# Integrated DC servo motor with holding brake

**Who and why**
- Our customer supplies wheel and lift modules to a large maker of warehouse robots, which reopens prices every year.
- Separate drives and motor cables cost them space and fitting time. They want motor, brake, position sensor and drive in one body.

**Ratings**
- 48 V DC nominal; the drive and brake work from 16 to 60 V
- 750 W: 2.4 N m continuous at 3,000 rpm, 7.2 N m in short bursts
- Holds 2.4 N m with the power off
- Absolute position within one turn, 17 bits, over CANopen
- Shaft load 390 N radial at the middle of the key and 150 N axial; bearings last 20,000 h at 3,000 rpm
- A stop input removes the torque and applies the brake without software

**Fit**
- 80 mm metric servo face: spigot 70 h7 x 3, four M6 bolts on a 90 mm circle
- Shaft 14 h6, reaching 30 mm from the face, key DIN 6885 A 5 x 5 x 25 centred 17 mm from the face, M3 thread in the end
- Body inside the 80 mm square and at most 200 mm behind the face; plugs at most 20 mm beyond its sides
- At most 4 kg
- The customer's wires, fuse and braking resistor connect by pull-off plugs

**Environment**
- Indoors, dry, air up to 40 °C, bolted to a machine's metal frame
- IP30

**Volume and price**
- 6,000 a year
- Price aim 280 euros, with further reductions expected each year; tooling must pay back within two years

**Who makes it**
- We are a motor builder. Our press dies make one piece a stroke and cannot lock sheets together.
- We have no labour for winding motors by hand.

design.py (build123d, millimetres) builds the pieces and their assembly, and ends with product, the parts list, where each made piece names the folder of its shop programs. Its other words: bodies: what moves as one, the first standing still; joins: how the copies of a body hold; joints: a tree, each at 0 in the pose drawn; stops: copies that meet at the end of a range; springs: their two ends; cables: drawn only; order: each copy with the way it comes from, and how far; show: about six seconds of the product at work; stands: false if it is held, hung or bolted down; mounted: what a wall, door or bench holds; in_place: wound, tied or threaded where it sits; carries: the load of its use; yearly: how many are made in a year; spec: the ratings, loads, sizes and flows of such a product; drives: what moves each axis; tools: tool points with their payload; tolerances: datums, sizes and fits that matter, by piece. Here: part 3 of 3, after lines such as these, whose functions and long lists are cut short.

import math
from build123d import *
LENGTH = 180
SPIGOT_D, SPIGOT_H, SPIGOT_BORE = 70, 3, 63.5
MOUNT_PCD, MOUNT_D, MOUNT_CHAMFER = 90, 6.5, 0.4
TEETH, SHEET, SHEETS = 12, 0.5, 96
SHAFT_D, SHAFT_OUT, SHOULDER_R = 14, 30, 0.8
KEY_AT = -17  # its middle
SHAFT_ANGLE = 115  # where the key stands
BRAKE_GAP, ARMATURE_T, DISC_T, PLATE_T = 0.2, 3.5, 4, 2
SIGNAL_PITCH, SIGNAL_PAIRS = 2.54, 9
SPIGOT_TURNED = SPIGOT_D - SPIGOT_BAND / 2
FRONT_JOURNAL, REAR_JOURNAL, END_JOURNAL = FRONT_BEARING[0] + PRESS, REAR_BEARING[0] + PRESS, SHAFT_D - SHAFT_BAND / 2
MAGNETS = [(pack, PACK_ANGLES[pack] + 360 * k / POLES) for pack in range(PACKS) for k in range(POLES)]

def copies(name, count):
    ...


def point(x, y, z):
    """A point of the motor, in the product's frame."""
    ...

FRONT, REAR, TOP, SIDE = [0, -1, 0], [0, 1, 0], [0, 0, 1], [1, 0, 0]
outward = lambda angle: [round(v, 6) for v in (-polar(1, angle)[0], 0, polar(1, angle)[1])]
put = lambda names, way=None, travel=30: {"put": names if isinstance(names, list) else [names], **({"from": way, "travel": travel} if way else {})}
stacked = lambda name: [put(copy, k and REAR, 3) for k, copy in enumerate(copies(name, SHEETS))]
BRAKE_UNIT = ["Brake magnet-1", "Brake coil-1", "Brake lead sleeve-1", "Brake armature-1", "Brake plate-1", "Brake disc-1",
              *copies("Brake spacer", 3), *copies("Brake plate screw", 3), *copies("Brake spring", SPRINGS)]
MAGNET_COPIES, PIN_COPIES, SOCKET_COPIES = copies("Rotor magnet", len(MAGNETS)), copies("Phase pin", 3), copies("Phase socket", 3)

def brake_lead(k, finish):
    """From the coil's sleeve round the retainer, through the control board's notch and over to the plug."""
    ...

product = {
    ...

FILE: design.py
    # 48 V (16 to 60 V), 20 A, 60 A peak: power plug > power board > six transistors > three sockets and 4.9 mm2 pins > connection board > coils.
    # The warm motor takes 18 A for its rated torque and 56 A for its peak. Two transistors in the return block a reversed supply, whose fuse is the machine's.
    # The processor limits the winding's I2t by the three shunts, and starts that sum from the thermistor on the power board; from 105 C there it cuts the current back.
    # 12 V, 0.92 A: 1.5 A fuse > brake converter > link header > control board > brake plug > two 0.25 mm2 leads > brake coil > brake switch.
    # A 33 V suppressor across the coil lets the brake close quickly.
    # From 63 V, 11 A: 15 A fuse > resistor plug > the user's braking resistor > resistor switch; 5.6 ohm take the 710 W of rated torque, 2 ohm a short stop at peak torque.
    # 12 V, 0.1 A: first converter on the power board > 3.3 V converter, and through the enable switch > gate drivers.
    # 3.3 V, 0.3 A: current amplifiers and thermistor; link header > processor, encoder chip, optocouplers and the isolated 5 V of the CAN transceiver.
    # The machine's stop circuit opens the enable input on the signal plug: without the processor, that cuts the gate drivers' 12 V, the brake converter and the brake switch.
    # The wires to the three outer plugs are the user's. The brake leads pass the web with their crimped contacts, which then click into their plug.
    "cables": [brake_lead(k, finish) for k, finish in enumerate(("red plastic", "black plastic"))],
    "order": [
        {"group": "yoke", "steps": stacked("Yoke lamination")},
        *[{"group": f"wound bobbin {k + 1}", "steps": [put(f"Bobbin-{k + 1}"), {"put": [f"Coil-{k + 1}"], "in_place": "wound"}]} for k in range(TEETH)],
        {"group": "phase pins", "steps": [put("Lead guide-1"), put(PIN_COPIES, TOP, 10)]},
        {"group": "stator", "steps": [*stacked("Star lamination"), *[put(f"@wound bobbin {k + 1}", outward(360 * k / TEETH), 12) for k in range(TEETH)],
                                      put("@yoke", FRONT, 65), put("Connection board-1", REAR, 10), put("@phase pins", REAR, 10)]},
        {"group": "rotor core", "steps": stacked("Rotor lamination")},
        # The finished rotor is balanced to G2.5 with half a key, by epoxy putty in the core's holes at both ends
        {"group": "rotor", "steps": [
            put("Shaft-1"), put("@rotor core", REAR, 120), *[put(magnet, outward(SHAFT_ANGLE + angle), 10) for magnet, (_, angle) in zip(MAGNET_COPIES, MAGNETS)],
            {"put": ["Magnet wrap-1"], "in_place": "wound"}, put(["Front bearing inner ring-1", "Front bearing outer ring-1"], FRONT, 55),
            put("Hub key-1", outward(SHAFT_ANGLE), 10), put("Brake hub-1", REAR, 60), put("Hub circlip-1", REAR, 45)]},
        {"group": "brake", "steps": [put("Brake housing-1"), put(BRAKE_UNIT, FRONT), put(copies("Brake mounting screw", 3), FRONT, 40), put("Dowel-3", REAR, 10)]},
        # The rotor stands with its output shoulder on the press's anvil and the brake is lowered over it, so that only the shaft bears the push on the rear bearing
        {"group": "rear end", "steps": [
            put("@rotor"), put("@brake", REAR, 60), put(["Rear bearing inner ring-1", "Rear bearing outer ring-1"], REAR), put("Bearing circlip-1", REAR, 15), put("Bearing retainer-1", REAR, 20),
            put("Magnetic shield-1", REAR, 20), put(copies("Retainer screw", 3), REAR, 20), put("Magnet holder-1", REAR, 20), put("Encoder magnet-1", REAR, 10)]},
        {"group": "front end", "steps": [put("Flange-1"), put("Wave washer-1", REAR, 20)]},
        {"group": "control board", "steps": [put("Control board-1"), put("Encoder chip-1", FRONT, 5), put(["Link socket-1", "Brake socket-1", "Signal header-1"], REAR, 10)]},
        {"group": "power board", "steps": [put("Power board-1"), put(copies("Power transistor", 6), REAR, 5),
                                           put(["Link header-1", *SOCKET_COPIES, "Power header-1", "Resistor header-1", "USB port-1", "Switch bank-1"], FRONT, 10)]},
        {"group": "cover", "steps": [put("Rear cover-1"), put(["Thermal pad-1", *copies("Light guide", 2)], FRONT, 20)]},
        put("Stator tube-1"), put("Dowel-1", FRONT, 10), put("Dowel-2", REAR, 10), put("@stator", REAR, 110),
        put("@rear end", REAR, 200), put(copies("Housing screw", 4), REAR, 40),
        put("@front end", FRONT, 55), put(copies("Flange screw", 4), FRONT, 25), put("Shaft seal-1", FRONT, 40),
        put("Drive housing-1", REAR, 25), put(["Dowel-4", "Dowel-5"], REAR, 10),
        put("@control board", REAR), put(copies("Standoff", 4), REAR), put("Brake plug-1", REAR, 20),
        put("@power board", REAR), put(copies("Board screw", 4), REAR, 15),
        put("Cover gasket-1", REAR, 10), put("@cover", REAR, 15), put(copies("Cover screw", 4), REAR, 50),
        put("Shaft key-1", outward(SHAFT_ANGLE), 10),
        put(["Signal plug-1", *copies("Signal button", 2 * SIGNAL_PAIRS)], SIDE, 20), put(["Power plug-1", "Power latch-1"], SIDE, 25),
        put(["Resistor plug-1", *copies("Terminal screw", 2)], TOP, 15),
    ],
    "show": [{"move": {"brake release": BRAKE_GAP}, "seconds": 0.3}, {"move": {"shaft": 1080}, "seconds": 2.6},
             {"move": {"shaft": 990}, "seconds": 0.6}, {"move": {"shaft": 900}, "seconds": 0.6}, {"move": {"shaft": 360}, "seconds": 1.6},
             {"move": {"brake release": 0}, "seconds": 0.3}],
    "stands": False,
    "mounted": ["Flange-1"],
    "tolerances": {
        "Flange": {"features": [{"at": [SPIGOT_TURNED / 2, 0, -SPIGOT_H / 2], "size": "js7"}]},  # 70 h7
        "Shaft": {"features": [{"at": [-END_JOURNAL / 2, 0, KEY_AT], "size": "js6"}]},  # 14 h6
    },
    "spec": {
        "grams": 2800,
        "volts": 48, "watts": 750, "ip": 30,  # the gasket keeps dust out of the cover's joint only: the ports are open, with gaps under 2.5
        "size": [LENGTH + SHAFT_OUT, None, None],
        "mates": [["Flange-1", f"PCD {MOUNT_PCD}"]],
        "loads": [{"on": "Shaft-1", "newtons": 390, "way": [0, 0, -1], "at": point(0, 0, KEY_AT)}, {"on": "Shaft-1", "newtons": 150, "way": REAR, "at": point(0, 0, -SHAFT_OUT)},
                  {"joint": "shaft", "newton_metres": 7.2}],
    },
}
